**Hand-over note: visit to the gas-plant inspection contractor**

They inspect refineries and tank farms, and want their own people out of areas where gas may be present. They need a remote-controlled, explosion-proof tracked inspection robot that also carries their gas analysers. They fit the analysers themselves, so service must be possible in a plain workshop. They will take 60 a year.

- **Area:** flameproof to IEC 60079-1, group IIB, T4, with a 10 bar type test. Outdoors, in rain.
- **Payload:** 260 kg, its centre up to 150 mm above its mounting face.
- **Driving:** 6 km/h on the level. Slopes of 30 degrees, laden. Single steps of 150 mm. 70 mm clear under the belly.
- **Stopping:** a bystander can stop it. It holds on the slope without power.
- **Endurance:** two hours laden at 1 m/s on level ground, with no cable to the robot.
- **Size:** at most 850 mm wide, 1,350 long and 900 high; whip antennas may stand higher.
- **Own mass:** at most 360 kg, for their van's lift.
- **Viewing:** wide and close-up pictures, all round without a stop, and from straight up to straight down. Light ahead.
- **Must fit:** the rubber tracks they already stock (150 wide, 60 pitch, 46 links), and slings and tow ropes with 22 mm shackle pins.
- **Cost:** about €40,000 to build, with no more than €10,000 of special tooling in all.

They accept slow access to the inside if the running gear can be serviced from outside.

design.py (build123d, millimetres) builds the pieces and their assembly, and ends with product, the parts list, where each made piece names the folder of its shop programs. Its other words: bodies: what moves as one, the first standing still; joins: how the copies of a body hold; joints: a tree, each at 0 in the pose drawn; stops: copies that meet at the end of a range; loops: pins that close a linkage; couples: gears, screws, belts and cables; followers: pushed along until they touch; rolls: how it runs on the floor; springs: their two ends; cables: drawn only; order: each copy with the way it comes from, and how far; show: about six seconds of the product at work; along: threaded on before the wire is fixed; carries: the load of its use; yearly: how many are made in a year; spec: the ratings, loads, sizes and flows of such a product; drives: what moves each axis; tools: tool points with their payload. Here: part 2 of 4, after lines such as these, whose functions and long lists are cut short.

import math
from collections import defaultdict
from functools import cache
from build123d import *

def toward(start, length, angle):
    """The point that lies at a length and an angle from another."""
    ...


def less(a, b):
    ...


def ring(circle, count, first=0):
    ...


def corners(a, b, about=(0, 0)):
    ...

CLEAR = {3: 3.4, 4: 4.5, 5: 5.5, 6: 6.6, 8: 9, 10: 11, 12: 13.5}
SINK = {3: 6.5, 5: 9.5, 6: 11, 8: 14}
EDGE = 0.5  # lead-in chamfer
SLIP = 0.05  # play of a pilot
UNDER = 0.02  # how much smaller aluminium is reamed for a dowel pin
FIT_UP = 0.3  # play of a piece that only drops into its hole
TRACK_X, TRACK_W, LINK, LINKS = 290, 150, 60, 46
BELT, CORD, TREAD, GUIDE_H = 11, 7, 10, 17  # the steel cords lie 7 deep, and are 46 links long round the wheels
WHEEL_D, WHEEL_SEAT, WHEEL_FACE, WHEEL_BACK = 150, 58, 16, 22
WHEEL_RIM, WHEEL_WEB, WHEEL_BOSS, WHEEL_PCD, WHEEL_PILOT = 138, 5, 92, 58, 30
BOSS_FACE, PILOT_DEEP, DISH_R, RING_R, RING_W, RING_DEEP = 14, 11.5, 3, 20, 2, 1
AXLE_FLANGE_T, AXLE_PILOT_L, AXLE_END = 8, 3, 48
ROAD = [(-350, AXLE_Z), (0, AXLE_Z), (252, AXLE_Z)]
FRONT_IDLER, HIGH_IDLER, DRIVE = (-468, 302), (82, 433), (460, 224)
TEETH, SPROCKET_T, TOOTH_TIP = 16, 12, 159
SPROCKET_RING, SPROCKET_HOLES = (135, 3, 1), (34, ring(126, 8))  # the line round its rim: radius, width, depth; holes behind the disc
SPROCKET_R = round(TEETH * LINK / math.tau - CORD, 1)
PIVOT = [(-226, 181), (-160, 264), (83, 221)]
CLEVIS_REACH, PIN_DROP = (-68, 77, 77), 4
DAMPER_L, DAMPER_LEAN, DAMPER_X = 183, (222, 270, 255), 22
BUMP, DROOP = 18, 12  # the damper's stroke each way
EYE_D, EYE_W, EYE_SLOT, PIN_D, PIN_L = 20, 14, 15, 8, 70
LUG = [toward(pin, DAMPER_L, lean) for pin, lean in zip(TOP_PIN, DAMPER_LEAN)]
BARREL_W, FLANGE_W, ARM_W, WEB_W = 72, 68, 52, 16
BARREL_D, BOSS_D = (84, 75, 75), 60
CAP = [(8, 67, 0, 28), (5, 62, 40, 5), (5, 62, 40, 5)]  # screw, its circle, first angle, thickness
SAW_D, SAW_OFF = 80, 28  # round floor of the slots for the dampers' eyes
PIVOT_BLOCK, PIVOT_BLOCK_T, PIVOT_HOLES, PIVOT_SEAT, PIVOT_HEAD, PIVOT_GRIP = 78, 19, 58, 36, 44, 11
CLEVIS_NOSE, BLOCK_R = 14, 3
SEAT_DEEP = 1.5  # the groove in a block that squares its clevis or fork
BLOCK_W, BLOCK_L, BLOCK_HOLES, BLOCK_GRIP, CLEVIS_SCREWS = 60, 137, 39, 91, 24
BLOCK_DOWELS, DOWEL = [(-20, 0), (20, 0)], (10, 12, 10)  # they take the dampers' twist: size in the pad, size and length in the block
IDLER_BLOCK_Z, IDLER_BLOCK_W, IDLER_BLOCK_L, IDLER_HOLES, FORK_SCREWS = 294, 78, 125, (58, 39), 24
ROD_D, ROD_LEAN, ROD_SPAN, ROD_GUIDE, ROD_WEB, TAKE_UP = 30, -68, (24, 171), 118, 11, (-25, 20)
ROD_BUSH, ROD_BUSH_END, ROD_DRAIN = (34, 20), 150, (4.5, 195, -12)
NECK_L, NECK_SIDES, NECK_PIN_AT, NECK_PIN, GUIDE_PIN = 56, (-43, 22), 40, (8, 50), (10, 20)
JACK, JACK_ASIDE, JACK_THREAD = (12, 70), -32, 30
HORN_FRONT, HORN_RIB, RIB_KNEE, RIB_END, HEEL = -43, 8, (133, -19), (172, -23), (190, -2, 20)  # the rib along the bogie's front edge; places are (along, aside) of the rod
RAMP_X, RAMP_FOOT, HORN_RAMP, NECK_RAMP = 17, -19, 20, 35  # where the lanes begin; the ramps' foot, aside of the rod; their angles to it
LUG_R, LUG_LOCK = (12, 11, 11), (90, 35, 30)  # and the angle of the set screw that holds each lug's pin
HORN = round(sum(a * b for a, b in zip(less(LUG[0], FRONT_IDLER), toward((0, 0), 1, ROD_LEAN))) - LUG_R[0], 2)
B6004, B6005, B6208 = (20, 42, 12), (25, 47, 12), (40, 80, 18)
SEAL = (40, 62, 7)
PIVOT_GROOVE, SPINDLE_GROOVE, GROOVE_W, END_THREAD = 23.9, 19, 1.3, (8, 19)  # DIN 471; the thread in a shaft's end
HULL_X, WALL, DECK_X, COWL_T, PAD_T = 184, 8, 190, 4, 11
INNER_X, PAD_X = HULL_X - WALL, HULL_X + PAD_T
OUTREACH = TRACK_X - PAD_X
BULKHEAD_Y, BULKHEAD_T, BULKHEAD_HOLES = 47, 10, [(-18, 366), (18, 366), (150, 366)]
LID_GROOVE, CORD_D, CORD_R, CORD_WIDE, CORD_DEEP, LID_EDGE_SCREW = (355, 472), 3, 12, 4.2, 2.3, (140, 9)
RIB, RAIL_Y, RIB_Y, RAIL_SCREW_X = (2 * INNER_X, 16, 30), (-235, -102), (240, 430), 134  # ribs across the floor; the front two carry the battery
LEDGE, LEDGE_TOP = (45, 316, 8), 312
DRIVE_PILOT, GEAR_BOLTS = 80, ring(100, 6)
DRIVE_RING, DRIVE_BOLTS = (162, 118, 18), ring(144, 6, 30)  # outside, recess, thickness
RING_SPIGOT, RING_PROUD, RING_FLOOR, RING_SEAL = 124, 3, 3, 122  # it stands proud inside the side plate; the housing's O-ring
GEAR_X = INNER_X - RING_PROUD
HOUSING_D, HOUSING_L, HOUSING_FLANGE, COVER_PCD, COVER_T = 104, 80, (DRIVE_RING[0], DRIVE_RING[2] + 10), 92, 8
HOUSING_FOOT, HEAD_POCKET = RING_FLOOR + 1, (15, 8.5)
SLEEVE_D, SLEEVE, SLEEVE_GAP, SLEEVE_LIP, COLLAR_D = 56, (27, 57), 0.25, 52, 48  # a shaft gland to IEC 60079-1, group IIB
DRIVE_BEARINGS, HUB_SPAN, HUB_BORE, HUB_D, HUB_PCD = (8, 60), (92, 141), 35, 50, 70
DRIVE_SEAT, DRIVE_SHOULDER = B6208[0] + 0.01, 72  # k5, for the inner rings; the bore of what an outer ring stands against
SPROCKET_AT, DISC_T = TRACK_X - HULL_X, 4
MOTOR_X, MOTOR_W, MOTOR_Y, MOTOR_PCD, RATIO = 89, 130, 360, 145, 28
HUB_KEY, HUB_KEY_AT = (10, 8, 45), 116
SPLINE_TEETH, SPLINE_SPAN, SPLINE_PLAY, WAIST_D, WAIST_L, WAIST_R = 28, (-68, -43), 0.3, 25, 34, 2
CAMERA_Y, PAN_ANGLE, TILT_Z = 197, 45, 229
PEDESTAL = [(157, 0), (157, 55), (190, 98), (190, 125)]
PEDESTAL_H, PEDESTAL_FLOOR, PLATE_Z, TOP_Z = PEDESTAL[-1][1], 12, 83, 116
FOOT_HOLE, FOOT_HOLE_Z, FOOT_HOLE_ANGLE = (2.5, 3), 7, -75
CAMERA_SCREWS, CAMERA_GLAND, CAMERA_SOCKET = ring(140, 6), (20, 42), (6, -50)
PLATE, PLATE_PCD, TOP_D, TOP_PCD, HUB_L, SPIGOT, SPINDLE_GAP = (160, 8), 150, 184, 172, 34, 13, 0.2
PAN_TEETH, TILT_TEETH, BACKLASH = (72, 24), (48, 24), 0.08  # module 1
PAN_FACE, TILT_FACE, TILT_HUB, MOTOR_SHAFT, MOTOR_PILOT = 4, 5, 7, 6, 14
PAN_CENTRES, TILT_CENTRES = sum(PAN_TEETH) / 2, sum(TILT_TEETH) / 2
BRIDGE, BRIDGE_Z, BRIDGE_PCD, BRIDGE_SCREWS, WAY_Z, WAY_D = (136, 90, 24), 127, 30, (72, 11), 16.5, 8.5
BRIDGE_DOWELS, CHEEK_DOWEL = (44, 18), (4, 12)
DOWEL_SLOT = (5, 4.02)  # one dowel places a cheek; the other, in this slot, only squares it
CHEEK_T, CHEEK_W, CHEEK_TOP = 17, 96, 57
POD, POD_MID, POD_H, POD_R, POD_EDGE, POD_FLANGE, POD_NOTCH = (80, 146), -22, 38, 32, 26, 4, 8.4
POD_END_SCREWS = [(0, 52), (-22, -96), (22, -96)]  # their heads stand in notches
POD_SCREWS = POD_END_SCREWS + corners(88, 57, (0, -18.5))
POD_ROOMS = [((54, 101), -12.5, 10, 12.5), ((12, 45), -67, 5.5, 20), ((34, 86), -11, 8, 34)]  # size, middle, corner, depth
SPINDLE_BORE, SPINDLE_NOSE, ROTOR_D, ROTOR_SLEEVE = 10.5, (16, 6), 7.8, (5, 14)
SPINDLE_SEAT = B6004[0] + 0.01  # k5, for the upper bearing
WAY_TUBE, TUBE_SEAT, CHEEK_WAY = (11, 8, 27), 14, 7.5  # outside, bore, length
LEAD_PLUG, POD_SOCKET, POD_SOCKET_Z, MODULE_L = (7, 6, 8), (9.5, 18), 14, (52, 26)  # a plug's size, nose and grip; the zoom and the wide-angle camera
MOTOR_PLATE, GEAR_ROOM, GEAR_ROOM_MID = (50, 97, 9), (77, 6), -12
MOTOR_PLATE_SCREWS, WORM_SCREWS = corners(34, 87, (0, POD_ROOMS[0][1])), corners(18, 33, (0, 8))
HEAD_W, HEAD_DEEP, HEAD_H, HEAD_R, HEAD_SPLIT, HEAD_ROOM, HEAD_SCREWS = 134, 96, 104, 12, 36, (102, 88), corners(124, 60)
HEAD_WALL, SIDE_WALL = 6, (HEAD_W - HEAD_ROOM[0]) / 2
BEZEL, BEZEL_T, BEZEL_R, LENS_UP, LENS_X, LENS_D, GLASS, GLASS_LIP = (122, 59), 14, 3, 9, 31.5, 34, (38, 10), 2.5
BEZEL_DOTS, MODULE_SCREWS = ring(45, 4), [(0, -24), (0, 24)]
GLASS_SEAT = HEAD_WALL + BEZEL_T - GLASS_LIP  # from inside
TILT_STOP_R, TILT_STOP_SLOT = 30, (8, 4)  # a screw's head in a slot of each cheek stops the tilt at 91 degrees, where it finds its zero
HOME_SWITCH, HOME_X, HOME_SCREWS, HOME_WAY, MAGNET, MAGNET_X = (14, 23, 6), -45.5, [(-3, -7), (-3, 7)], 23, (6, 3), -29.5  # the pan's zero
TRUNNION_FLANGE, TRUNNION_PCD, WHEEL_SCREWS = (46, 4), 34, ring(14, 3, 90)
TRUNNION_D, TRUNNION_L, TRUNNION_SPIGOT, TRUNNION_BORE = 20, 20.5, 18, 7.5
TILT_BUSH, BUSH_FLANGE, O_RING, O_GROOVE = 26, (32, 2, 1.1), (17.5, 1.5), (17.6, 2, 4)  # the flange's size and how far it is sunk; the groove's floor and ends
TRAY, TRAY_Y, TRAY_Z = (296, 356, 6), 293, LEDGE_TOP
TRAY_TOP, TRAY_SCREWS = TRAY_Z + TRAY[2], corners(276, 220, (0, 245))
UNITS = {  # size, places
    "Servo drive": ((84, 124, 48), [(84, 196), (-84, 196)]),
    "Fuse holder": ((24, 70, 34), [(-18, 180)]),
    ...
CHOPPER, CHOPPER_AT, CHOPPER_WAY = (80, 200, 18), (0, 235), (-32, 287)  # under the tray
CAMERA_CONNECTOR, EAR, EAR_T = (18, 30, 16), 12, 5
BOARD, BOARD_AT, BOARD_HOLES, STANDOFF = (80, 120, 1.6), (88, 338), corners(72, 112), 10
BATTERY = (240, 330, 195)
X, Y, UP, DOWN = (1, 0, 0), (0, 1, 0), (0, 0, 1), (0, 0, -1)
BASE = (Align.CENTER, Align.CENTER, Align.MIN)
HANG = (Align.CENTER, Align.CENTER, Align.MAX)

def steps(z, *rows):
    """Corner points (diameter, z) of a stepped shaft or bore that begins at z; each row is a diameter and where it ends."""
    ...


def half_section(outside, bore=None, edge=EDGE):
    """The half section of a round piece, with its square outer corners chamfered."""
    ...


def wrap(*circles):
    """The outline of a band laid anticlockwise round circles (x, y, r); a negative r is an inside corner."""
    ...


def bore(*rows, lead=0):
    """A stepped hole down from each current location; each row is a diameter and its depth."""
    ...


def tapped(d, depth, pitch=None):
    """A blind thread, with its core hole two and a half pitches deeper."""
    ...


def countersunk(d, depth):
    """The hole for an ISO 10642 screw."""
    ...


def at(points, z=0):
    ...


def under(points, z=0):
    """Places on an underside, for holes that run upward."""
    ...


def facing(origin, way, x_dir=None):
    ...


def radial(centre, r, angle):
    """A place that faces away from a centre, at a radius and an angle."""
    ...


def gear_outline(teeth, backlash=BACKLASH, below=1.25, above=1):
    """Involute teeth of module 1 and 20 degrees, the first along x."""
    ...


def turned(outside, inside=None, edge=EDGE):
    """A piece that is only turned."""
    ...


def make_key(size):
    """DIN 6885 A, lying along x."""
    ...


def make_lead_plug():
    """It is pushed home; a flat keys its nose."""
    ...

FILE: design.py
@cache
def make_wheel():
    """One half of a wheel; z = 0 is the face that lies on the axle's flange."""
    outside = [(WHEEL_D - 2, -WHEEL_BACK), (WHEEL_D, 1 - WHEEL_BACK), (WHEEL_D, WHEEL_FACE - 1.5), (WHEEL_D - 3, WHEEL_FACE)]
    inside = [*steps(-WHEEL_BACK, (WHEEL_RIM, 0), (WHEEL_PILOT, PILOT_DEEP)), (0, PILOT_DEEP), (0, WHEEL_FACE)]
    with BuildPart() as wheel:
        revolve(half_section(outside, inside), Axis.Z)
        with BuildPart(mode=Mode.SUBTRACT) as dish:
            with BuildSketch(Plane.XY.offset(WHEEL_WEB)):
                Circle(WHEEL_RIM / 2)
                Circle(WHEEL_BOSS / 2, mode=Mode.SUBTRACT)
            extrude(amount=WHEEL_FACE)
            fillet(dish.edges().group_by(Axis.Z)[0], DISH_R)
        with Locations((0, 0, WHEEL_FACE)):
            bore((WHEEL_BOSS + 1, WHEEL_FACE - BOSS_FACE))
        with BuildSketch(Plane.XY.offset(BOSS_FACE)):  # ring round the centre
            Circle(RING_R + RING_W / 2)
            Circle(RING_R - RING_W / 2, mode=Mode.SUBTRACT)
        extrude(amount=-RING_DEEP, mode=Mode.SUBTRACT)
        with at(ring(WHEEL_PCD, 6), BOSS_FACE):
            countersunk(6, WHEEL_FACE)
    return wheel.part


WHEEL_FLANGE = [(26, WHEEL_SEAT - AXLE_FLANGE_T), (72, WHEEL_SEAT), (WHEEL_PILOT - SLIP, WHEEL_SEAT + AXLE_PILOT_L)]


@cache
def make_axle():
    with BuildPart() as axle:
        revolve(half_section(steps(-AXLE_END, (B6004[0] - SLIP, -ARM_W / 2 - 1), (B6004[0], ARM_W / 2), *WHEEL_FLANGE)), Axis.Z)
        with at(ring(WHEEL_PCD, 6), WHEEL_SEAT):
            bore((6, AXLE_FLANGE_T))
        with under([(0, 0)], -AXLE_END):
            tapped(*END_THREAD)
    return axle.part


@cache
def make_wheel_hub():
    with BuildPart() as hub:
        revolve(half_section(steps(ARM_W / 2, *WHEEL_FLANGE), steps(ARM_W / 2, (B6004[0], AXLE_END + 1), (0, WHEEL_SEAT + AXLE_PILOT_L))), Axis.Z)
        with Locations((0, 0, WHEEL_SEAT + AXLE_PILOT_L)):
            bore((CLEAR[8], 13))
        with at(ring(WHEEL_PCD, 6), WHEEL_SEAT):
            bore((6, AXLE_FLANGE_T))
    return hub.part


@cache
def make_axle_spacer():
    half = ARM_W / 2 - B6004[2]
    return turned(steps(-half, (25, half)), steps(-half, (B6004[0] + 0.2, half)))


# ---------------------------------------------------------------- suspension


def bearing_seats(centre, width, size, depth):
    """A bearing's seat from each side, with a shoulder for its outer ring only."""
    with Locations((*centre, width / 2), Location((*centre, -width / 2), (180, 0, 0))):
        bore((size[1], depth), (size[1] - 6, width / 2), lead=EDGE)


def swing_arm(k, top, underside, body, pocket):
    """An I-section arm about its pivot: barrel, wide top flange with the dampers' lug, and pocketed body. Left and right are alike."""
    barrel, lug = (0, 0, BARREL_D[k] / 2), (*less(LUG[k], PIVOT[k]), LUG_R[k])
    screw, circle, first, _ = CAP[k]
    flange, outline = ([barrel, *top, lug, *underside], [barrel, *top, lug, *body]) if k == 0 else ([barrel, *underside, lug, *top], [barrel, *body, lug, *top])
    with BuildPart() as arm:
        extrude(wrap(*outline), ARM_W / 2, both=True)
        extrude(wrap(*flange), FLANGE_W / 2, both=True)
        Cylinder(barrel[2], BARREL_W)
        for z in (WEB_W / 2, -ARM_W / 2):
            extrude(Pos(0, 0, z) * wrap(*pocket), (ARM_W - WEB_W) / 2, dir=(0, 0, 1), mode=Mode.SUBTRACT)
        with Locations(*[(*toward(lug, -SAW_OFF, DAMPER_LEAN[k]), z) for z in (-DAMPER_X, DAMPER_X)]):
            Cylinder(SAW_D / 2, EYE_SLOT, mode=Mode.SUBTRACT)
        with at([lug[:2]], FLANGE_W / 2):
            bore((PIN_D, FLANGE_W))
        with Locations(radial(lug, LUG_R[k], LUG_LOCK[k])):
            bore((4, LUG_R[k]))
        bearing_seats((0, 0), BARREL_W, B6005, B6005[2] + 1)
        bearing_seats(less(ROAD[k], PIVOT[k]), ARM_W, B6004, B6004[2])
        for face in (at, under):
            with face(ring(circle, 6, first), BARREL_W / 2 if face is at else -BARREL_W / 2):
                tapped(screw, 2.5 * screw)
    return arm.part


def on_rod(along, aside=0):
    """A place on the tension rod's axis, from the bogie's pivot."""
    return toward(toward(less(FRONT_IDLER, PIVOT[0]), along, ROD_LEAN), aside, ROD_LEAN + 90)


ROD_WAY, ROD_SIDE = (*toward((0, 0), -1, ROD_LEAN), 0), (*toward((0, 0), -1, ROD_LEAN + 90), 0)


def lug_ramps(foot, heading):
    """Cuts away, in both lanes of the guide lugs, what lies to the right of a line through a point."""
    for z in (RAMP_X, -FLANGE_W / 2):
        with Locations(Location((*foot, z), (0, 0, heading))):
            Box(2 * LINK, 2 * GUIDE_H, FLANGE_W / 2 - RAMP_X, align=(Align.CENTER, Align.MAX, Align.MIN), mode=Mode.SUBTRACT)


@cache
def make_bogie():
    corner, rib_end = (*on_rod(HORN + 3, HORN_FRONT + 3), 3), (*on_rod(*RIB_END), HORN_RIB / 2)
    inside = HORN + HORN_RIB + 7
    rib = [corner, rib_end, (*on_rod(*RIB_KNEE), -7), (*on_rod(inside, RAMP_FOOT + HORN_RIB + 2), -7), (*on_rod(inside, 10), -7)]
    body = [corner, rib_end, (*on_rod(*HEEL[:2]), HEEL[2]), (*less(ROAD[0], PIVOT[0]), BOSS_D / 2)]
    pocket = [(-57, 6, 7), (-140, 6, 7), (-137, -36, 7), (-79, -50, 7)]
    with BuildPart() as bogie:
        add(swing_arm(0, [(-40, 36, -7), (-153, 36, -7)], [*rib, (-172, 27, 12), (-154, 14, -7), (-48, 14, -7)], body, pocket))
        lug_ramps(on_rod(HORN, RAMP_FOOT), ROD_LEAN - HORN_RAMP)
        with Locations(facing((*on_rod(HORN), 0), ROD_WAY)):
            bore((ROD_BUSH[0], ROD_BUSH_END - HORN), (ROD_D + 1, ROD_SPAN[1] - TAKE_UP[0] - HORN + 2))
        for d, *place in ((GUIDE_PIN[0] - UNDER, ROD_GUIDE), ROD_DRAIN):
            with at([on_rod(*place)], ARM_W / 2):
                bore((d, ARM_W))
    return bogie.part


@cache
def make_middle_arm():
    body = [(60, -90, 25), (*less(ROAD[1], PIVOT[1]), BOSS_D / 2), (140, -121, -10)]
    pocket = [(11, -49, 7), (60, -91, 17), (110, -146, 7), (117, -133, 7), (28, -46, 7)]
    return swing_arm(1, [(106, -86, -7), (41, -22, -7)], [(26, -38, -7), (96, -107, -7)], body, pocket)


@cache
def make_rear_arm():
    body = [(*less(ROAD[2], PIVOT[2]), BOSS_D / 2), (149, -75, -10)]
    pocket = [(35, -53, 7), (122, -113, 7), (124, -92, 7), (86, -64, 7)]
    return swing_arm(2, [(66, -21, -16), (43, -16, -7)], [(25, -38, -7), (66, -21, 24), (100, -60, -7)], body, pocket)


@cache
def make_idler_head():
    """Carries the front idler on the tension rod, and the bolt that jacks it out; its neck points along x."""
    front, back = NECK_SIDES
    with BuildPart() as head:
        extrude(wrap((0, 0, BOSS_D / 2), (4 - BOSS_D / 2, front + 4, 4), (NECK_L - 4, front + 4, 4), (NECK_L - 4, back - 4, 4)), ARM_W / 2, both=True)
        lug_ramps((NECK_L, RAMP_FOOT), NECK_RAMP)
        bearing_seats((0, 0), ARM_W, B6004, B6004[2])
        with Locations(facing((NECK_L, 0, 0), X)):
            bore((ROD_D, NECK_L - ROD_SPAN[0]))
        with Locations(facing((NECK_L, JACK_ASIDE, 0), X)):
            bore((JACK[0], JACK_THREAD), (CLEAR[JACK[0]], NECK_L + BOSS_D / 2))
        with Locations((NECK_PIN_AT, 0, ARM_W / 2)):
            bore((NECK_PIN[0] - UNDER, ARM_W))
    return head.part


def rod_section(stock=0):
    return steps(ROD_SPAN[0], (ROD_D + 0.04 + 2 * stock, NECK_L), (ROD_D - SLIP + 2 * stock, ROD_SPAN[1]))


@cache
def make_tension_rod():
    """z runs from the idler's axis toward the bogie. A pin in each keyway keeps it square and limits the take-up; keyways and cross hole lie on the neutral axis."""
    with BuildPart() as rod:
        revolve(half_section(rod_section(), edge=1), Axis.Z)
        for s in (1, -1):
            with BuildSketch(Plane((0, s * ROD_WEB / 2, ROD_GUIDE + sum(TAKE_UP) / 2), UP, (0, s, 0))):
                SlotCenterToCenter(TAKE_UP[1] - TAKE_UP[0], GUIDE_PIN[0] + 2 * SLIP)
            extrude(amount=ROD_D / 2, mode=Mode.SUBTRACT)
        with Locations(facing((0, ROD_D, NECK_PIN_AT), Y)):
            bore((NECK_PIN[0], 2 * ROD_D))
    return rod.part


@cache
def make_pivot_block():
    with BuildPart() as block:
        with BuildSketch():
            RectangleRounded(PIVOT_BLOCK, PIVOT_BLOCK, 4)
        extrude(amount=PIVOT_BLOCK_T)
        with under([(0, 0)]):
            bore((PIVOT_SEAT, PIVOT_BLOCK_T), lead=EDGE)
        with at(corners(PIVOT_HOLES, PIVOT_HOLES), PIVOT_BLOCK_T):
            bore((SINK[8], PIVOT_BLOCK_T - PIVOT_GRIP), (CLEAR[8], PIVOT_BLOCK_T))
    return block.part


@cache
def make_pivot_shaft():
    """z = 0 lies on the pad, in which its head is centred and trapped."""
    seat = OUTREACH - BARREL_W / 2 + 1
    groove = seat + BARREL_W - 2
    rows = [(PIVOT_HEAD - 2 * SLIP, 0), (PIVOT_SEAT + 0.07, PIVOT_BLOCK_T), (35, seat - 3), (31, seat), (B6005[0], groove), (PIVOT_GROOVE, groove + GROOVE_W), (B6005[0], groove + GROOVE_W + 2)]
    return turned(steps(0.5 - PAD_T, *rows), edge=0.3)


@cache
def make_pivot_spacer():
    half = BARREL_W / 2 - 1 - B6005[2]
    return turned(steps(-half, (30, half)), steps(-half, (B6005[0] + 0.2, half)))


def pivot_cap(k):
    screw, circle, _, thick = CAP[k]
    with BuildPart() as cap:
        revolve(half_section(steps(-1, (B6005[1] - SLIP, 0), (BARREL_D[k], thick)), [(41, -1), (41, thick - 2), (0, thick - 2), (0, thick)], 0.3), Axis.Z)
        with at(ring(circle, 6), thick):
            bore((CLEAR[screw], thick))
    return cap.part


@cache
def make_bogie_cap():
    return pivot_cap(0)


@cache
def make_arm_cap():
    return pivot_cap(1)


def side_block(width, length, holes):
    """A bar that stands out from the hull on four long, sunk screws."""
    with BuildPart() as block:
        with BuildSketch():
            RectangleRounded(width, BLOCK_W, BLOCK_R)
        extrude(amount=length)
        with at(corners(*holes), length):
            bore((SINK[8], length - BLOCK_GRIP), (CLEAR[8], length))
    return block.part


@cache
def make_damper_block():
    with BuildPart() as block:
        add(side_block(BLOCK_W, BLOCK_L, (BLOCK_HOLES, BLOCK_HOLES)))
        with under(BLOCK_DOWELS):
            bore((DOWEL[1], DOWEL[2] + 2))
        with Locations(*[facing((-BLOCK_W / 2, 0, OUTREACH + s * CLEVIS_SCREWS / 2), (-1, 0, 0)) for s in (1, -1)]):
            bore((SINK[8], 14), (CLEAR[8], BLOCK_W))
        with Locations((BLOCK_W / 2, 0, OUTREACH)):
            Box(2 * SEAT_DEEP, BLOCK_W, FLANGE_W + 2 * SLIP, mode=Mode.SUBTRACT)
    return block.part


@cache
def make_block_dowel():
    """Stepped, so that it is trapped between the hull and its block."""
    return turned(steps(-DOWEL[2], (DOWEL[1] - 2 * SLIP, 0), (DOWEL[0] + 0.04, PAD_T - 0.5)))


@cache
def make_idler_block():
    with BuildPart() as block:
        add(side_block(IDLER_BLOCK_W, IDLER_BLOCK_L, IDLER_HOLES))
        with Locations(*[facing((s * FORK_SCREWS / 2, -BLOCK_W / 2, OUTREACH), (0, -1, 0)) for s in (1, -1)]):
            bore((SINK[8], 14), (CLEAR[8], BLOCK_W))
        with Locations((0, BLOCK_W / 2, OUTREACH)):
            Box(IDLER_BLOCK_W, 2 * SEAT_DEEP, ARM_W + 2 * SLIP, mode=Mode.SUBTRACT)
    return block.part


def clevis(reach):
    """Holds the top eyes of two dampers; x runs out from the block's face."""
    pin = reach - BLOCK_W / 2
    with BuildPart() as fork:
        with BuildSketch() as outline:
            Polygon((-SEAT_DEEP, -24), (8, -24), (pin - 12, -18), (pin + CLEVIS_NOSE, -18), (pin + CLEVIS_NOSE, 22), (-SEAT_DEEP, 22), align=None)
            fillet(outline.vertices().sort_by_distance((pin + CLEVIS_NOSE, -18))[0], 10)
            fillet(outline.vertices().sort_by_distance((pin + CLEVIS_NOSE, 22))[0], 3)
            fillet(outline.vertices().sort_by_distance((pin - 12, -18))[0], 12)
        extrude(amount=FLANGE_W / 2, both=True)
        with Locations((pin, 0, DAMPER_X), (pin, 0, -DAMPER_X)):
            Box(2 * CLEVIS_NOSE, BLOCK_W, EYE_SLOT, mode=Mode.SUBTRACT)
        with Locations((pin, -PIN_DROP, FLANGE_W / 2)):
            bore((PIN_D, FLANGE_W))
        with Locations(radial((pin, -PIN_DROP), CLEVIS_NOSE, 0)):
            bore((4, CLEVIS_NOSE))  # the pin's set screw
        with Locations(*[facing((-SEAT_DEEP, 0, s * CLEVIS_SCREWS / 2), (-1, 0, 0)) for s in (1, -1)]):
            tapped(8, 17.5)
    return fork.part


@cache
def make_front_clevis():
    return clevis(-CLEVIS_REACH[0])


@cache
def make_rear_clevis():
    return clevis(CLEVIS_REACH[1])


FORK_H = HIGH_IDLER[1] - IDLER_BLOCK_Z - BLOCK_W / 2 + SEAT_DEEP


@cache
def make_idler_fork():
    """Stands on its block; the high idler's axle is at the origin."""
    with BuildPart() as fork:
        with BuildSketch():
            Circle(ARM_W / 2)
            Rectangle(ARM_W, FORK_H, align=(Align.CENTER, Align.MAX))
        extrude(amount=ARM_W / 2, both=True)
        with BuildSketch(Plane.YZ):
            with Locations((26, 0)):
                RectangleRounded(2 * FORK_H, 23, 8.5)
        extrude(amount=ARM_W / 2, both=True, mode=Mode.SUBTRACT)
        bearing_seats((0, 0), ARM_W, B6004, B6004[2])
        with Locations(*[facing((s * FORK_SCREWS / 2, -FORK_H, 0), (0, -1, 0)) for s in (1, -1)]):
            tapped(8, 17.5)
    return fork.part


# Coil-over damper, along z from its lower eye; the pins lie along x
SPRING_SPAN, SPRING_D, PISTON = (24, 129), 33.5, (104, 109)
# Every spring is 118 long when free. The bogie's pair also keeps the track taut: 2150 N empty, 1450 laden, and 430 laden down 30 degrees
SPRING_WIRE = 6.5  # 66 N/mm, on the bogies and rear arms; the full payload takes 5 of the rear dampers' 18, and 12 up 30 degrees
MIDDLE_SPRING_WIRE = 4  # 10 N/mm, so that the end wheels carry the robot and it doesn't rock


@cache
def make_damper_body():
    with BuildPart() as body:
        outside = [*steps(PISTON[0] - DROOP - 4, (26, SPRING_SPAN[1]), (39, SPRING_SPAN[1] + 3), (28, DAMPER_L - 24)), (18, DAMPER_L - 19)]
        inside = [*steps(PISTON[0] - DROOP - 4, (8.1, PISTON[0] - DROOP), (20.1, PISTON[1] + BUMP)), (0, PISTON[1] + BUMP), (0, DAMPER_L - 19)]
        revolve(half_section(outside, inside), Axis.Z)
        with Locations((0, 0, DAMPER_L)):
            Box(EYE_W, 11, 20, align=HANG)
            Cylinder(EYE_D / 2, EYE_W, rotation=(0, 90, 0))
            Cylinder(PIN_D / 2 + 0.03, EYE_W, rotation=(0, 90, 0), mode=Mode.SUBTRACT)
    return body.part


@cache
def make_damper_rod():
    with BuildPart() as rod:
        revolve(half_section([(12, 6), (12, SPRING_SPAN[0] - 4), (38, SPRING_SPAN[0] - 2), *steps(SPRING_SPAN[0] - 1.9, (38, SPRING_SPAN[0]), (8, PISTON[0]), (20, PISTON[1]))[1:]], edge=0), Axis.Z)
        Cylinder(EYE_D / 2, EYE_W, rotation=(0, 90, 0))
        Cylinder(PIN_D / 2 + 0.03, EYE_W, rotation=(0, 90, 0), mode=Mode.SUBTRACT)
    return rod.part


@cache
def make_damper_spring(wire=SPRING_WIRE):
    """As it stands under the robot's own weight. Ground ends."""
    length = SPRING_SPAN[1] - SPRING_SPAN[0]
    with BuildPart() as spring:
        with BuildLine() as coil:
            Helix((length - 2) / 8, length - 2, SPRING_D / 2, center=(0, 0, 1))
        with BuildSketch(Plane(coil.line @ 0, z_dir=coil.line % 0)):
            Circle(wire / 2)
        sweep(is_frenet=True)
        Box(2 * SPRING_D, 2 * SPRING_D, length, align=BASE, mode=Mode.INTERSECT)
    return spring.part


# ---------------------------------------------------------------- track drive


@cache
def make_sprocket():
    tooth = [(SPROCKET_R - 2, -13.5), (TOOTH_TIP, -6), (TOOTH_TIP, 6), (SPROCKET_R - 2, 13.5)]
    with BuildPart() as sprocket:
        with BuildSketch():
            Circle(SPROCKET_R)
            with PolarLocations(0, TEETH):
                Polygon(*tooth, align=None)
            with PolarLocations(0, 10):
                add(wrap((103, -16, 6), (121, -24, 6), (64, 0, 66), (121, 24, 6), (103, 16, 6)), mode=Mode.SUBTRACT)
            Circle(HUB_D / 2, mode=Mode.SUBTRACT)
            with at(SPROCKET_HOLES[1]):
                Circle(SPROCKET_HOLES[0] / 2, mode=Mode.SUBTRACT)
        extrude(amount=SPROCKET_T / 2, both=True)
        radius, width, depth = SPROCKET_RING
        with BuildSketch(Plane.XY.offset(SPROCKET_T / 2)):
            Circle(radius + width / 2)
            Circle(radius - width / 2, mode=Mode.SUBTRACT)
        extrude(amount=-depth, mode=Mode.SUBTRACT)
        with at(ring(HUB_PCD, 8, 22.5), SPROCKET_T / 2):
            bore((8, SPROCKET_T))
    return sprocket.part


@cache
def make_sprocket_disc():
    with BuildPart() as disc:
        revolve(half_section(steps(0, (176, DISC_T / 2), (158, DISC_T)), steps(0, (HUB_D + 0.3, DISC_T)), 0), Axis.Z)
        with at(ring(HUB_PCD, 8, 22.5), DISC_T):
            bore((CLEAR[8], DISC_T))
    return disc.part


HUB_FLANGE = (SPROCKET_AT + SPROCKET_T / 2 + DISC_T, SPROCKET_AT + SPROCKET_T / 2 + DISC_T + 12)
HUB_KEYWAY, HUB_KEY_FLOOR = HUB_BORE / 2 + 3.3, HUB_BORE / 2 - 5  # DIN 6885, from the axis


@cache
def make_sprocket_hub():
    with BuildPart() as hub:
        revolve(half_section(steps(HUB_SPAN[0], (HUB_D - SLIP, HUB_FLANGE[0]), (84, HUB_FLANGE[1]), (48, HUB_SPAN[1])), steps(HUB_SPAN[0], (HUB_BORE, HUB_SPAN[1]))), Axis.Z)
        Box(HUB_KEYWAY, HUB_KEY[0], HUB_SPAN[1], align=(Align.MIN, Align.CENTER, Align.MIN), mode=Mode.SUBTRACT)
        with at(ring(HUB_PCD, 8, 22.5), HUB_FLANGE[1]):
            bore((CLEAR[8], 12))
    return hub.part


@cache
def make_hub_cap():
    return turned(steps(0, (47, 4)), steps(0, (CLEAR[8], 4)))


HUB_KEY_SEAT = facing((HUB_KEY_FLOOR, 0, HUB_KEY_AT), X, UP)
WAIST = (SPLINE_SPAN[1], SPLINE_SPAN[1] + WAIST_L)


@cache
def make_drive_shaft():
    """Only its spline meets the gearbox; the waist behind it bears 130 MPa at peak torque."""
    inner, outer = DRIVE_BEARINGS
    rows = [(SPLINE_TEETH + 2 - SLIP, WAIST[1]), (B6208[0] - 0.1, inner), (DRIVE_SEAT, inner + B6208[2]), (COLLAR_D, outer), (DRIVE_SEAT, outer + B6208[2]),
            (B6208[0], HUB_SPAN[0]), (HUB_BORE - SLIP, HUB_SPAN[1] - 1)]
    with BuildPart() as shaft:
        revolve(half_section(steps(SPLINE_SPAN[0], *rows)), Axis.Z)
        with BuildSketch(Plane.XZ):
            with Locations((WAIST_D / 2, WAIST[0])):
                RectangleRounded(WAIST_D, WAIST[1] - WAIST[0], WAIST_R, align=Align.MIN)
        revolve(axis=Axis.Z, mode=Mode.SUBTRACT)
        with BuildSketch(Plane.XY.offset(SPLINE_SPAN[0])):
            Circle(SPLINE_TEETH)
            add(gear_outline(SPLINE_TEETH, SPLINE_PLAY / 2), mode=Mode.SUBTRACT)
        extrude(amount=SPLINE_SPAN[1] - SPLINE_SPAN[0] + WAIST_R, mode=Mode.SUBTRACT)
        with Locations(HUB_KEY_SEAT):
            add(make_key(HUB_KEY), mode=Mode.SUBTRACT)
        with Locations((0, 0, HUB_SPAN[1] - 1)):
            tapped(*END_THREAD)
    return shaft.part


@cache
def make_drive_housing():
    """Its spigot shuts the drive ring over the gearbox's screws, whose heads stand in its pockets. An O-ring under its flange keeps the weather out."""
    outside = steps(HOUSING_FOOT, (DRIVE_RING[1] - 2 * SLIP, DRIVE_RING[2]), HOUSING_FLANGE, (HOUSING_D, HOUSING_L))
    with BuildPart() as housing:
        revolve(half_section(outside, steps(HOUSING_FOOT, (DRIVE_SHOULDER, DRIVE_BEARINGS[0]), (B6208[1], HOUSING_L))), Axis.Z)
        with BuildSketch(Plane.XY.offset(DRIVE_RING[2])):
            Circle(RING_SEAL / 2 + CORD_WIDE)
            Circle(RING_SEAL / 2, mode=Mode.SUBTRACT)
        extrude(amount=CORD_DEEP, mode=Mode.SUBTRACT)
        with at(DRIVE_BOLTS, HOUSING_FLANGE[1]):
            bore((CLEAR[8], HOUSING_FLANGE[1] - DRIVE_RING[2]))
        with under(GEAR_BOLTS, HOUSING_FOOT):
            bore(HEAD_POCKET)
        with at(ring(COVER_PCD, 4), HOUSING_L):
            tapped(5, 10)
    return housing.part


@cache
def make_drive_spacer():
    """Stands between the outer rings of the drive's bearings and holds the flame sleeve against a lip; its outside is a flame joint with the housing."""
    start, end = DRIVE_BEARINGS[0] + B6208[2], DRIVE_BEARINGS[1]
    return turned(steps(start, (B6208[1] - SLIP, end)), steps(start, (DRIVE_SHOULDER, SLEEVE[0]), (SLEEVE_D, SLEEVE[1]), (SLEEVE_LIP, end - 1), (DRIVE_SHOULDER, end)))


@cache
def make_flame_sleeve():
    """The flame path round the shaft's collar, between the bearings, where the track's pull moves the shaft least."""
    return turned(steps(SLEEVE[0], (SLEEVE_D + 0.05, SLEEVE[1])), steps(SLEEVE[0], (COLLAR_D + SLEEVE_GAP, SLEEVE[1])))


@cache
def make_bearing_cover():
    """Its spigot centres the lip seal and holds the outer bearing."""
    spigot = DRIVE_BEARINGS[1] + B6208[2] - HOUSING_L
    with BuildPart() as cover:
        revolve(half_section(steps(spigot, (B6208[1] - SLIP, 0), (HOUSING_D, COVER_T)), steps(spigot, (DRIVE_SHOULDER, spigot + 1), (56, COVER_T - SEAL[2]), (SEAL[1], COVER_T))), Axis.Z)
        with at(ring(COVER_PCD, 4), COVER_T):
            bore((CLEAR[5], COVER_T))
    return cover.part


# Right-angle gearbox: z runs outward from the drive ring's back, x rearward
GEAR_IN, GEAR_FACE = MOTOR_X - GEAR_X, MOTOR_Y - DRIVE[0]
MOTOR_SCREWS = ring(MOTOR_PCD, 4, 45)
GEAR_INPUT = facing((GEAR_FACE, 0, GEAR_IN), (-1, 0, 0), (0, 0, 1))

@cache
def make_gearbox_housing():
    with BuildPart() as housing:
        with BuildSketch():
            RectangleRounded(120, 120, 10)
        extrude(amount=-22)
        Cylinder((DRIVE_PILOT - SLIP) / 2, 3.5, align=BASE)
        with BuildSketch(Plane.XY.offset(-22)):
            Circle(57)
        extrude(amount=GEAR_IN - 55 + 22)
        with BuildSketch(Plane(GEAR_INPUT)):
            RectangleRounded(MOTOR_W, MOTOR_W, 12)
        extrude(amount=-18)
        with Locations(GEAR_INPUT):
            Cylinder(50, -GEAR_FACE, align=HANG)
            bore((110, 5), (36.2, 30), (48.2, 42.2), (36.2, -GEAR_FACE))
            with at(MOTOR_SCREWS):
                bore((8, 18))
        with Locations((0, 0, 3.5)):
            bore((46.2, 15.4), (60.2, 30.6), (46.2, 114))
        with at(GEAR_BOLTS):
            bore((8, 19))
    return housing.part


@cache
def make_gearbox_output():
    with BuildPart() as sleeve:
        revolve(half_section(steps(-110, (46, -27), (60, -12), (46, 0)), [(0, -110), (0, -30), (31, -30), (31, 0)]), Axis.Z)
        extrude(gear_outline(SPLINE_TEETH, -SPLINE_PLAY / 2, 0.9, 1.25), 62, dir=DOWN, mode=Mode.SUBTRACT)
    return sleeve.part


@cache
def make_gearbox_input():
    with BuildPart() as sleeve:
        revolve(half_section(steps(GEAR_FACE + 24, (36, -42.1), (48, -30.1), (36, -8)), [(0, GEAR_FACE + 24), (0, -52), (22, -52), (22, -8)]), Axis.Z)
        Box(13.8, 6, 50, align=(Align.MIN, Align.CENTER, Align.MAX), mode=Mode.SUBTRACT)
    return sleeve.part


# Servo motor: z runs from its flange face to its tail; the shaft points the other way
MOTOR_L = (165, 205, 232)  # ends of stator, brake and encoder


@cache
def make_motor_stator():
    with BuildPart() as stator:
        with BuildSketch():
            RectangleRounded(MOTOR_W, MOTOR_W, 12)
            with at(MOTOR_SCREWS):
                Circle(CLEAR[8] / 2, mode=Mode.SUBTRACT)
        extrude(amount=14)
        with BuildSketch(Plane.XY.offset(14)):
            RegularPolygon(62, 8, major_radius=False, rotation=22.5)
        extrude(amount=MOTOR_L[0] - 14)
        Cylinder(55 - SLIP, 4, align=HANG)
        revolve(half_section(steps(-4, (25.2, 24), (71, 140), (25.2, MOTOR_L[0])), edge=0), Axis.Z, mode=Mode.SUBTRACT)
    return stator.part


@cache
def make_motor_rotor():
    with BuildPart() as rotor:
        revolve(half_section(steps(-50, (22, -4), (25, 24.5), (70, 139.5), (25, MOTOR_L[0] + 4), (80, MOTOR_L[0] + 10), (20, MOTOR_L[1] + 4), (40, MOTOR_L[1] + 8))), Axis.Z)
        with Locations((10, 0, -29)):
            Box(7, 6, 36)  # key
    return rotor.part


@cache
def make_motor_brake():
    return turned(steps(MOTOR_L[0], (118, MOTOR_L[1])), steps(MOTOR_L[0], (84, MOTOR_L[0] + 10.3), (21, MOTOR_L[1])))


MOTOR_PLUGS = [(-20, 30, 26), (20, 30, 18)]  # outlet of the three phase leads; socket of encoder and brake


@cache
def make_motor_encoder():
    with BuildPart() as cover:
        revolve(half_section(steps(MOTOR_L[1], (104, MOTOR_L[2] - 8)), [(44, MOTOR_L[1]), (44, MOTOR_L[1] + 9), (0, MOTOR_L[1] + 9), (0, MOTOR_L[2] - 8)]), Axis.Z)
        for x, y, d in MOTOR_PLUGS:
            with Locations((x, y, MOTOR_L[2] - 8)):
                Cylinder(d / 2, 8, align=BASE)
    return cover.part


# ---------------------------------------------------------------- camera


@cache
def make_pedestal():
    inside = [(0, 0), (0, PEDESTAL_FLOOR), *steps(PEDESTAL_FLOOR, (128, 24), (140, PLATE_Z), (PLATE[0], TOP_Z), (TOP_D, PEDESTAL_H))]
    with BuildPart() as pedestal:
        revolve(half_section(PEDESTAL, inside), Axis.Z)
        with under([CAMERA_GLAND]):
            bore((20, PEDESTAL_FLOOR))  # M20 x 1.5
        with under(CAMERA_SCREWS):
            tapped(6, 14)
        with at(ring(PLATE_PCD, 4, 45), PLATE_Z):
            tapped(4, 10)
        with at(ring(TOP_PCD, 6), TOP_Z):
            tapped(4, 9)
        with Locations(Pos(0, 0, FOOT_HOLE_Z) * radial((0, 0), PEDESTAL[0][0] / 2, FOOT_HOLE_ANGLE)):
            bore(FOOT_HOLE)
    return pedestal.part


PAN_MOTOR_SCREWS, SLIP_RING_SCREWS = [(PAN_CENTRES, s * 11) for s in (1, -1)], ring(50, 3, 60)
PAN_BEARINGS = (PLATE[1] - B6004[2], 8 - HUB_L)


@cache
def make_bearing_plate():
    inside = steps(-HUB_L, (B6004[1] - 0.02, PAN_BEARINGS[1] + B6004[2]), (36, PAN_BEARINGS[0]), (B6004[1], PLATE[1]))
    with BuildPart() as plate:
        revolve(half_section(steps(-HUB_L, (58, 0), (PLATE[0] - SLIP, PLATE[1])), inside), Axis.Z)
        with at(ring(PLATE_PCD, 4, 45), PLATE[1]):
            bore((CLEAR[4], PLATE[1]))
        with at(PAN_MOTOR_SCREWS, PLATE[1]):
            countersunk(3, PLATE[1])
        with Locations((PAN_CENTRES, 0, PLATE[1])):
            bore((MOTOR_PILOT, PLATE[1]))
        with Locations((HOME_X, 0, PLATE[1])):
            with at(HOME_SCREWS):
                bore((3, PLATE[1]))
            with Locations((0, HOME_WAY)):
                bore((9, PLATE[1]))
        with at([(CAMERA_SOCKET[0] + along, CAMERA_SOCKET[1]) for _, along in ear_screws(CAMERA_CONNECTOR)], PLATE[1]):
            bore((4, PLATE[1]))
        with under(SLIP_RING_SCREWS, -HUB_L):
            tapped(3, 8)
    return plate.part


@cache
def make_pedestal_cover():
    """Its spigot shares the bearing plate's bore, so that the spindle runs true in its flame path, 15 long under the seal."""
    thick = PEDESTAL_H - TOP_Z
    with BuildPart() as cover:
        revolve(half_section(steps(-SPIGOT, (PLATE[0] - SLIP, 0), (TOP_D - FIT_UP, thick)), steps(-SPIGOT, (SEAL[0] + SPINDLE_GAP, thick - SEAL[2]), (SEAL[1], thick))), Axis.Z)
        with at(ring(TOP_PCD, 6), thick):
            countersunk(4, thick)
    return cover.part


SPINDLE_GEAR, SPINDLE_TOP = (PLATE[1] + 1, PLATE[1] + 1 + PAN_FACE), BRIDGE_Z + 2 - PLATE_Z


@cache
def make_pan_spindle():
    """Hollow for the leads; its nose and shoulder are the bridge's flame joint. z = 0 is the bearing plate's underside."""
    groove, nose = PAN_BEARINGS[1], (SPINDLE_NOSE[0] - 2 * SLIP, SPINDLE_TOP + SPINDLE_NOSE[1])
    outside = steps(groove - 3.3, (B6004[0], groove - GROOVE_W), (SPINDLE_GROOVE, groove), (B6004[0], PAN_BEARINGS[0]), (SPINDLE_SEAT, PLATE[1]),
                    (26, SPINDLE_GEAR[0]), (SEAL[0], SPINDLE_TOP), nose)
    with BuildPart() as spindle:
        revolve(half_section(outside, steps(groove - 3.3, (SPINDLE_BORE, nose[1])), 0.3), Axis.Z)
        extrude(Pos(0, 0, SPINDLE_GEAR[0]) * gear_outline(PAN_TEETH[0]), SPINDLE_GEAR[1] - SPINDLE_GEAR[0], dir=(0, 0, 1))
        with at([(0, 0)], SPINDLE_GEAR[1]):
            bore((SPINDLE_BORE, PAN_FACE))
        with at(ring(BRIDGE_PCD, 4, 45), SPINDLE_TOP):
            tapped(5, 10)
        with Locations((MAGNET_X, 0, SPINDLE_GEAR[1])):
            bore((MAGNET[0] + 2 * SLIP, MAGNET[1]))
    return spindle.part


@cache
def make_magnet():
    return turned(steps(0, MAGNET), edge=0.2)


@cache
def make_home_switch():
    with BuildPart() as switch:
        Box(*HOME_SWITCH, align=BASE)
        with at(HOME_SCREWS, HOME_SWITCH[2]):
            bore((CLEAR[3], HOME_SWITCH[2]))
    return switch.part


def pinion(teeth, face, hub):
    """Teeth from z = 0, then a hub with a set screw that bears on the motor shaft's flat."""
    with BuildPart() as gear:
        extrude(gear_outline(teeth), face, dir=(0, 0, 1))
        Cylinder(8, face + hub, align=BASE)
        with Locations((0, 0, face + hub)):
            bore((MOTOR_SHAFT, face + hub))
        with Locations(facing((8, 0, face + hub / 2), (1, 0, 0))):
            bore((3, 8))
    return gear.part


@cache
def make_pan_pinion():
    return pinion(PAN_TEETH[1], PAN_FACE, 5.5)


@cache
def make_tilt_pinion():
    return pinion(TILT_TEETH[1], TILT_FACE, TILT_HUB)


@cache
def make_pan_motor():
    with BuildPart() as motor:
        revolve(half_section(steps(-68, (26, -60), (27.5, -34), (28, 0), (MOTOR_PILOT - SLIP, 2)), [(0, -68), (0, -10), (6.1, -10), (6.1, 2)]), Axis.Z)
        with at([(0, 11), (0, -11)]):
            bore((3, 6))
    return motor.part


@cache
def make_motor_shaft(length):
    with BuildPart() as shaft:
        revolve(half_section(steps(-9.9, (MOTOR_SHAFT, length)), edge=0.3), Axis.Z)
        with Locations((3.5, 0, length)):
            Box(2, 6, 12, align=HANG, mode=Mode.SUBTRACT)
    return shaft.part


@cache
def make_slip_ring_stator():
    with BuildPart() as stator:
        revolve(half_section(steps(-22, (22, -2.5), (57, 0)), [(0, -22), (0, -18), (ROTOR_D + 0.1, -18), (ROTOR_D + 0.1, 0)]), Axis.Z)
        with at(SLIP_RING_SCREWS):
            bore((CLEAR[3], 2.5))
    return stator.part


@cache
def make_slip_ring_rotor():
    return turned(steps(-17.9, (ROTOR_D, ROTOR_SLEEVE[1])))


@cache
def make_rotor_sleeve():
    """The spindle turns the slip ring by it; drawn before it is squeezed."""
    start, end = ROTOR_SLEEVE
    return turned(steps(start, (SPINDLE_BORE + 0.5, end)), steps(start, (ROTOR_D - 0.3, end)), 0)


DOWEL_DEEP = CHEEK_DOWEL[1] / 2 + 1.5


@cache
def make_bridge():
    """The yoke's cross piece; the leads come up its middle and run out to both cheeks."""
    length, width, high = BRIDGE
    with BuildPart() as bridge:
        Box(*BRIDGE, align=BASE)
        with under([(0, 0)]):
            bore((SEAL[0] + SLIP, 2), (SPINDLE_NOSE[0], WAY_Z + 4.5))
        with at(ring(BRIDGE_PCD, 4, 45), high):
            bore((SINK[5], 6), (CLEAR[5], high))
        for s in (1, -1):
            with Locations(facing((s * length / 2, 0, 0), (s, 0, 0), (0, s, 0))):
                with Locations((0, WAY_Z)):
                    bore((WAY_TUBE[0], TUBE_SEAT), (WAY_D, length / 2))
                with at([(u * BRIDGE_SCREWS[0] / 2, BRIDGE_SCREWS[1]) for u in (1, -1)]):
                    tapped(5, 16)
                with at([(u * BRIDGE_DOWELS[0] / 2, BRIDGE_DOWELS[1]) for u in (1, -1)]):
                    bore((CHEEK_DOWEL[0] - UNDER, DOWEL_DEEP))
    return bridge.part


@cache
def make_way_tube():
    """Leads the way from bridge to cheek; it is their flame path, 13 long in each."""
    outside, inside, length = WAY_TUBE
    return turned(steps(-length / 2, (outside - 2 * SLIP, length / 2)), steps(-length / 2, (inside, length / 2)), 0.3)


CHEEK_FOOT = BRIDGE_Z - TILT_Z
WAY_Y = CHEEK_FOOT + WAY_Z
CHEEK_BOLTS = [(u * BRIDGE_SCREWS[0] / 2, CHEEK_FOOT + BRIDGE_SCREWS[1]) for u in (1, -1)]
CHEEK_DOWELS = [(u * BRIDGE_DOWELS[0] / 2, CHEEK_FOOT + BRIDGE_DOWELS[1]) for u in (1, -1)]


def cheek_outline():
    half = CHEEK_W / 2
    return wrap((half - 10, CHEEK_FOOT + 10, 10), (half - 35, CHEEK_TOP - 35, 35), (35 - half, CHEEK_TOP - 35, 35), (10 - half, CHEEK_FOOT + 10, 10))


@cache
def make_cheek():
    """About the tilt axis, z outward. Its outer face is the pod's flame face."""
    with BuildPart() as cheek:
        extrude(cheek_outline(), CHEEK_T)
        with under([(0, 0)]):
            bore((BUSH_FLANGE[0] + FIT_UP, BUSH_FLANGE[2]), (TILT_BUSH, CHEEK_T))
        with Locations((0, -TILT_CENTRES, CHEEK_T)):
            bore((19, TILT_HUB + 0.5))  # room for the pinion's hub
        with under([(0, WAY_Y)]):
            bore((WAY_TUBE[0], TUBE_SEAT), (CHEEK_WAY, CHEEK_T))
        with at(CHEEK_BOLTS, CHEEK_T):
            bore((SINK[5], 6), (CLEAR[5], CHEEK_T))
        with under(CHEEK_DOWELS[:1]):
            bore((CHEEK_DOWEL[0], DOWEL_DEEP))
        with BuildSketch():
            with at(CHEEK_DOWELS[1:]):
                SlotOverall(*DOWEL_SLOT)
        extrude(amount=DOWEL_DEEP, mode=Mode.SUBTRACT)
        with at(MOTOR_PLATE_SCREWS, CHEEK_T):
            tapped(3, 8)
        with at(POD_SCREWS, CHEEK_T):
            tapped(4, 10)
        with BuildSketch():
            SlotArc(Edge.make_circle(TILT_STOP_R, start_angle=0, end_angle=180), TILT_STOP_SLOT[0])
        extrude(amount=TILT_STOP_SLOT[1], mode=Mode.SUBTRACT)
    return cheek.part


@cache
def make_tilt_bush():
    """The trunnion's bearing and its flame path, 14 long behind the O-ring; the flange locates the head."""
    d, thick, sunk = BUSH_FLANGE
    return turned(steps(sunk - thick, (d, sunk), (TILT_BUSH + 0.05, CHEEK_T)), steps(sunk - thick, (TRUNNION_D + 2 * SLIP, CHEEK_T)), 0.3)


@cache
def make_pod():
    with BuildPart() as pod:
        with BuildSketch():
            with Locations((0, POD_MID)):
                RectangleRounded(*POD, POD_R)
        extrude(amount=POD_H)
        fillet(pod.edges().group_by(Axis.Z)[-1], POD_EDGE)
        extrude(cheek_outline(), POD_FLANGE)
        for size, middle, r, deep in POD_ROOMS:
            with BuildSketch():
                with Locations((0, middle)):
                    RectangleRounded(*size, r)
            extrude(amount=deep, mode=Mode.SUBTRACT)
        with at(POD_END_SCREWS, POD_H):
            bore((POD_NOTCH, POD_H - POD_FLANGE))
        with at(POD_SCREWS, POD_FLANGE):
            bore((CLEAR[4], POD_FLANGE))
    return pod.part


@cache
def make_motor_plate():
    """Stands on two feet over the tilt gears."""
    width, length, high = MOTOR_PLATE
    with BuildPart() as plate:
        with BuildSketch():
            with Locations((0, POD_ROOMS[0][1])):
                RectangleRounded(width, length, 8)
        extrude(amount=high)
        with Locations((0, GEAR_ROOM_MID)):
            Box(width, *GEAR_ROOM, align=BASE, mode=Mode.SUBTRACT)
        with at(MOTOR_PLATE_SCREWS, high):
            bore((CLEAR[3], high))
        with Locations((0, -TILT_CENTRES, high)):
            bore((9, high))
        with under([(x, y - TILT_CENTRES) for x, y in WORM_SCREWS], GEAR_ROOM[1]):
            countersunk(3, high - GEAR_ROOM[1])
    return plate.part


POD_SOCKET_SCREWS = MOTOR_PLATE_SCREWS[::2]
POD_SOCKET_Y = POD_SOCKET_SCREWS[0][1]
POD_SOCKET_ENDS = [facing((0, POD_SOCKET_Y + s * POD_SOCKET[1] / 2, POD_SOCKET_Z), (0, s, 0), X) for s in (-1, 1)]
TILT_SOCKET, MODULE_SOCKET = facing((0, -15, 6), (0, -1, 0), X), facing((0, 0, -MODULE_L[1]), DOWN, X)


@cache
def make_pod_socket():
    """Couples the slip ring's lead to the head's, in the pod that has no motor."""
    d, length = POD_SOCKET
    with BuildPart() as coupler:
        with Locations((0, POD_SOCKET_Y)):
            Box(42, 8, 3, align=BASE)
            Box(6, 8, POD_SOCKET_Z, align=BASE)
        with Locations(POD_SOCKET_ENDS[0]):
            Cylinder(d / 2, length, align=HANG)
        with Locations(*POD_SOCKET_ENDS):
            add(make_lead_plug(), mode=Mode.SUBTRACT)
        with at(POD_SOCKET_SCREWS, 3):
            bore((CLEAR[3], 3))
    return coupler.part


@cache
def make_tilt_motor():
    """Worm gear motor: the shaft leaves toward -z, the motor lies along y."""
    with BuildPart() as motor:
        with BuildSketch():
            with Locations((0, 8)):
                RectangleRounded(32, 46, 3)
        extrude(amount=24.5)
        with Locations(facing((0, 31, 12.3), (0, 1, 0))):
            Cylinder(12.2, 36, align=BASE)
        with under([(0, 0)]):
            bore((6.1, 10))
        with under(WORM_SCREWS):
            bore((3, 6))
        with Locations(TILT_SOCKET):
            add(make_lead_plug(), mode=Mode.SUBTRACT)
    return motor.part


@cache
def make_trunnion():
    """z = 0 is the head's side; spigot and flange are its flame joint with the head."""
    floor, start, end = O_GROOVE
    outside = steps(-SIDE_WALL, (TRUNNION_SPIGOT - SLIP, -TRUNNION_FLANGE[1]), (TRUNNION_FLANGE[0] - FIT_UP, 0), (TRUNNION_D, TRUNNION_L))
    with BuildPart() as trunnion:
        revolve(half_section(outside, steps(-SIDE_WALL, (TRUNNION_BORE, TRUNNION_L)), 0.3), Axis.Z)
        revolve(half_section(steps(start, (TRUNNION_D, end)), steps(start, (floor, end)), 0), Axis.Z, mode=Mode.SUBTRACT)  # the seal's groove
        with at(ring(TRUNNION_PCD, 3, 90)):
            countersunk(3, TRUNNION_FLANGE[1])
        with at(WHEEL_SCREWS, TRUNNION_L):
            tapped(3, 8)
    return trunnion.part


@cache
def make_cable_bush():
    """Slit along its length, so that it goes round the lead once the plug is through."""
    return turned(steps(-SIDE_WALL - 1, (8.5, -SIDE_WALL), (TRUNNION_BORE, TRUNNION_L), (10, TRUNNION_L + 1)), steps(-SIDE_WALL - 1, (5, TRUNNION_L + 1)), 0.3)


@cache
def make_tilt_wheel():
    with BuildPart() as wheel:
        extrude(gear_outline(TILT_TEETH[0]), TILT_FACE, dir=(0, 0, 1))
        with under([(0, 0)]):
            bore((TRUNNION_D + SLIP, 2))
        with at(WHEEL_SCREWS, TILT_FACE):
            countersunk(3, TILT_FACE)
    return wheel.part


# The head: x along the tilt axis, y up, z forward
LENSES = [(s * LENS_X, LENS_UP) for s in (1, -1)]


@cache
def make_head_shell():
    """The bezel is part of it; the windows go in from inside, against their lips."""
    front = HEAD_DEEP / 2
    with BuildPart() as shell:
        with Locations((0, 0, -HEAD_SPLIT)):
            Box(HEAD_W, HEAD_H, front + HEAD_SPLIT, align=BASE)
        fillet(shell.edges().filter_by(Axis.X).group_by(Axis.Z)[-1], HEAD_R)
        with BuildSketch(Plane.XY.offset(front)):
            with Locations((0, LENS_UP)):
                SlotOverall(*BEZEL)
        extrude(amount=BEZEL_T)
        fillet(shell.edges().group_by(Axis.Z)[-1], BEZEL_R)
        with BuildSketch(Plane.XY.offset(-HEAD_SPLIT)):
            RectangleRounded(*HEAD_ROOM, 11)
        extrude(amount=front + HEAD_SPLIT - HEAD_WALL, mode=Mode.SUBTRACT)
        with under(LENSES, front - HEAD_WALL):
            bore((GLASS[0] + 2 * SLIP, GLASS_SEAT))
        with under([(x + u, y + v) for x, y in LENSES for u, v in MODULE_SCREWS], front - HEAD_WALL):
            tapped(3, 7)
        with at(LENSES, front + BEZEL_T):
            bore((LENS_D, GLASS_LIP), lead=1)
            with at(BEZEL_DOTS):
                bore((2, 1.5))
        with under(HEAD_SCREWS, -HEAD_SPLIT):
            tapped(4, 10)
        for s in (1, -1):
            with Locations(facing((s * HEAD_W / 2, 0, 0), (s, 0, 0), (0, 0, -s))):
                bore(TRUNNION_FLANGE, (TRUNNION_SPIGOT, SIDE_WALL))
                with at(ring(TRUNNION_PCD, 3, 90), -TRUNNION_FLANGE[1]):
                    tapped(3, 7)
                with Locations((0, TILT_STOP_R)):
                    tapped(4, 9.5)
    return shell.part


@cache
def make_head_cover():
    thick = HEAD_DEEP / 2 - HEAD_SPLIT
    with BuildPart() as cover:
        with BuildSketch(Plane.YZ):
            with Locations((0, -thick)):
                RectangleRounded(HEAD_H, 4 * thick, HEAD_R)
            Rectangle(HEAD_H, 4 * thick, align=(Align.CENTER, Align.MAX), mode=Mode.SUBTRACT)
        extrude(amount=HEAD_W / 2, both=True)
        with BuildSketch():  # spigot
            RectangleRounded(HEAD_ROOM[0] - 2 * SLIP, HEAD_ROOM[1] - 2 * SLIP, 11)
        extrude(amount=-SPIGOT)
        with BuildSketch(Plane.XY.offset(-SPIGOT)):
            RectangleRounded(HEAD_ROOM[0] - 8, HEAD_ROOM[1] - 8, 11)
        extrude(amount=SPIGOT + thick - HEAD_WALL, mode=Mode.SUBTRACT)
        with at(HEAD_SCREWS, thick):
            countersunk(4, thick)
    return cover.part


@cache
def make_window():
    return turned(steps(0, GLASS), edge=0.3)


LENS_FRONT = GLASS_SEAT - GLASS[1] - 0.2


@cache
def make_camera_module(length):
    """Its nose backs the window."""
    with BuildPart() as module:
        revolve(half_section(steps(-length, (32, -5), (GLASS[0] - 0.2, LENS_FRONT)), [(0, -length), (0, 5), (17, 5), (17, LENS_FRONT)]), Axis.Z)
        with BuildSketch():
            SlotOverall(58, GLASS[0], rotation=90)
        extrude(amount=-5)
        with at(MODULE_SCREWS):
            bore((CLEAR[3], 5))
    return module.part


@cache
def make_wide_camera_module():
    """The head's lead plugs into its back."""
    with BuildPart() as module:
        add(make_camera_module(MODULE_L[1]))
        with Locations(MODULE_SOCKET):
            add(make_lead_plug(), mode=Mode.SUBTRACT)
    return module.part


@cache
def make_lens_ring():
    return turned(steps(5, (17, LENS_FRONT)), steps(5, (8, LENS_FRONT)), 0.3)




def ear_screws(size):
    return [(0, s * (size[1] + EAR) / 2) for s in (1, -1)]


@cache
def make_unit(size, ribbed=False):
    """A closed electrical unit with a fixing ear at each end."""
    width, length, high = size
    with BuildPart() as unit:
        with BuildSketch():
            RectangleRounded(width, length, 3)
        extrude(amount=high)
        Box(min(width - 6, 30), length + 2 * EAR, EAR_T, align=BASE)
        if ribbed:
            with Locations((0, 0, high)):
                with GridLocations(7, 0, int(width / 7) - 1, 1):
                    Box(4, length - 12, 6, align=HANG, mode=Mode.SUBTRACT)  # cooling ribs
        with at(ear_screws(size), EAR_T):
            bore((CLEAR[4], EAR_T))
    return unit.part


def unit_screws():
    return [(x + u, y + v) for size, places in UNITS.values() for x, y in places for u, v in ear_screws(size)]


STANDOFFS = [(BOARD_AT[0] + x, BOARD_AT[1] + y) for x, y in BOARD_HOLES]
CHOPPER_SCREWS = [(CHOPPER_AT[0] + x, CHOPPER_AT[1] + y) for x, y in ear_screws(CHOPPER)]


@cache
def make_tray():
    """Carries the electrics and leads their heat to the side plates."""
    with BuildPart() as tray:
        with BuildSketch():
            with Locations((0, TRAY_Y)):
                RectangleRounded(*TRAY[:2], 6)
        extrude(amount=TRAY[2])
        for points, d in ((TRAY_SCREWS, CLEAR[6]), (unit_screws() + CHOPPER_SCREWS, 4), (STANDOFFS, 3), ([CHOPPER_WAY], 16)):
            with at(points, TRAY[2]):
                bore((d, TRAY[2]))
    return tray.part


LEDGE_Y = BULKHEAD_Y + (BULKHEAD_T + LEDGE[1]) / 2


@cache
def make_ledge():
    """Welded to a side plate, which it stiffens; x runs inward. It ends where the gearbox is lowered in."""
    with BuildPart() as ledge:
        Box(*LEDGE, align=(Align.MIN, Align.CENTER, Align.CENTER))
        with at([(INNER_X - x, y - LEDGE_Y) for x, y in TRAY_SCREWS if x > 0], LEDGE[2] / 2):
            bore((6, LEDGE[2]))
    return ledge.part


@cache
def make_controller_board():
    with BuildPart() as board:
        with BuildSketch():
            Rectangle(*BOARD[:2])
            with at(BOARD_HOLES):
                Circle(1.6, mode=Mode.SUBTRACT)
        extrude(amount=BOARD[2])
    return board.part


BATTERY_SCREWS = corners(2 * RAIL_SCREW_X, RAIL_Y[1] - RAIL_Y[0])
BATTERY_POSTS = [(x, BATTERY[1] / 2 - 20) for x, _ in BULKHEAD_HOLES[:2]]


@cache
def make_battery():
    with BuildPart() as battery:
        with BuildSketch():
            RectangleRounded(*BATTERY[:2], 6)
        extrude(amount=BATTERY[2])
        Box(2 * RAIL_SCREW_X + 22, RAIL_Y[1] - RAIL_Y[0] + 24, 4, align=BASE)
        with at(BATTERY_SCREWS, 4):
            bore((CLEAR[8], 4))
        with at(BATTERY_POSTS, BATTERY[2]):
            Cylinder(10, 18, align=BASE)
        with at([(-80, 0), (80, 0)], BATTERY[2]):  # handles
            Box(14, 120, 28, align=BASE)
            Box(14, 100, 22, align=BASE, mode=Mode.SUBTRACT)
    return battery.part


@cache
def make_stop_body():
    """Flameproof in itself, on an M25 x 1.5 neck."""
    return turned(steps(-42, (23, -14), (25, 0), (36, 14)), [(0, -42), (0, 1), (16.2, 1), (16.2, 14)])


@cache
def make_stop_head():
    with BuildPart() as head:
        revolve(half_section(steps(6, (16, 22), (40, 38)), edge=0), Axis.Z)
        fillet(head.edges().group_by(Axis.Z)[-1], 8)
    return head.part


@cache
def make_isolator_body():
    """Its contact block clips on behind the wall."""
    return turned(steps(-14, (25, 0), (44, 10)), [(0, -14), (0, -6), (12.2, -6), (12.2, 10)])


@cache
def make_isolator_contacts():
    with BuildPart() as block:
        with Locations((0, 0, -14)):
            Box(60, 44, 34, align=HANG)
    return block.part


@cache
def make_isolator_handle():
    with BuildPart() as handle:
        revolve(half_section(steps(-5.9, (12, 10.5), (36, 16))), Axis.Z)
        with BuildSketch(Plane.XY.offset(16)):
            SlotOverall(48, 11)
        extrude(amount=18, taper=3)
    return handle.part


@cache
def make_charge_socket():
    return turned(steps(-26, (23, -14), (25, 0), (38, 6), (32, 12), (36, 30)))
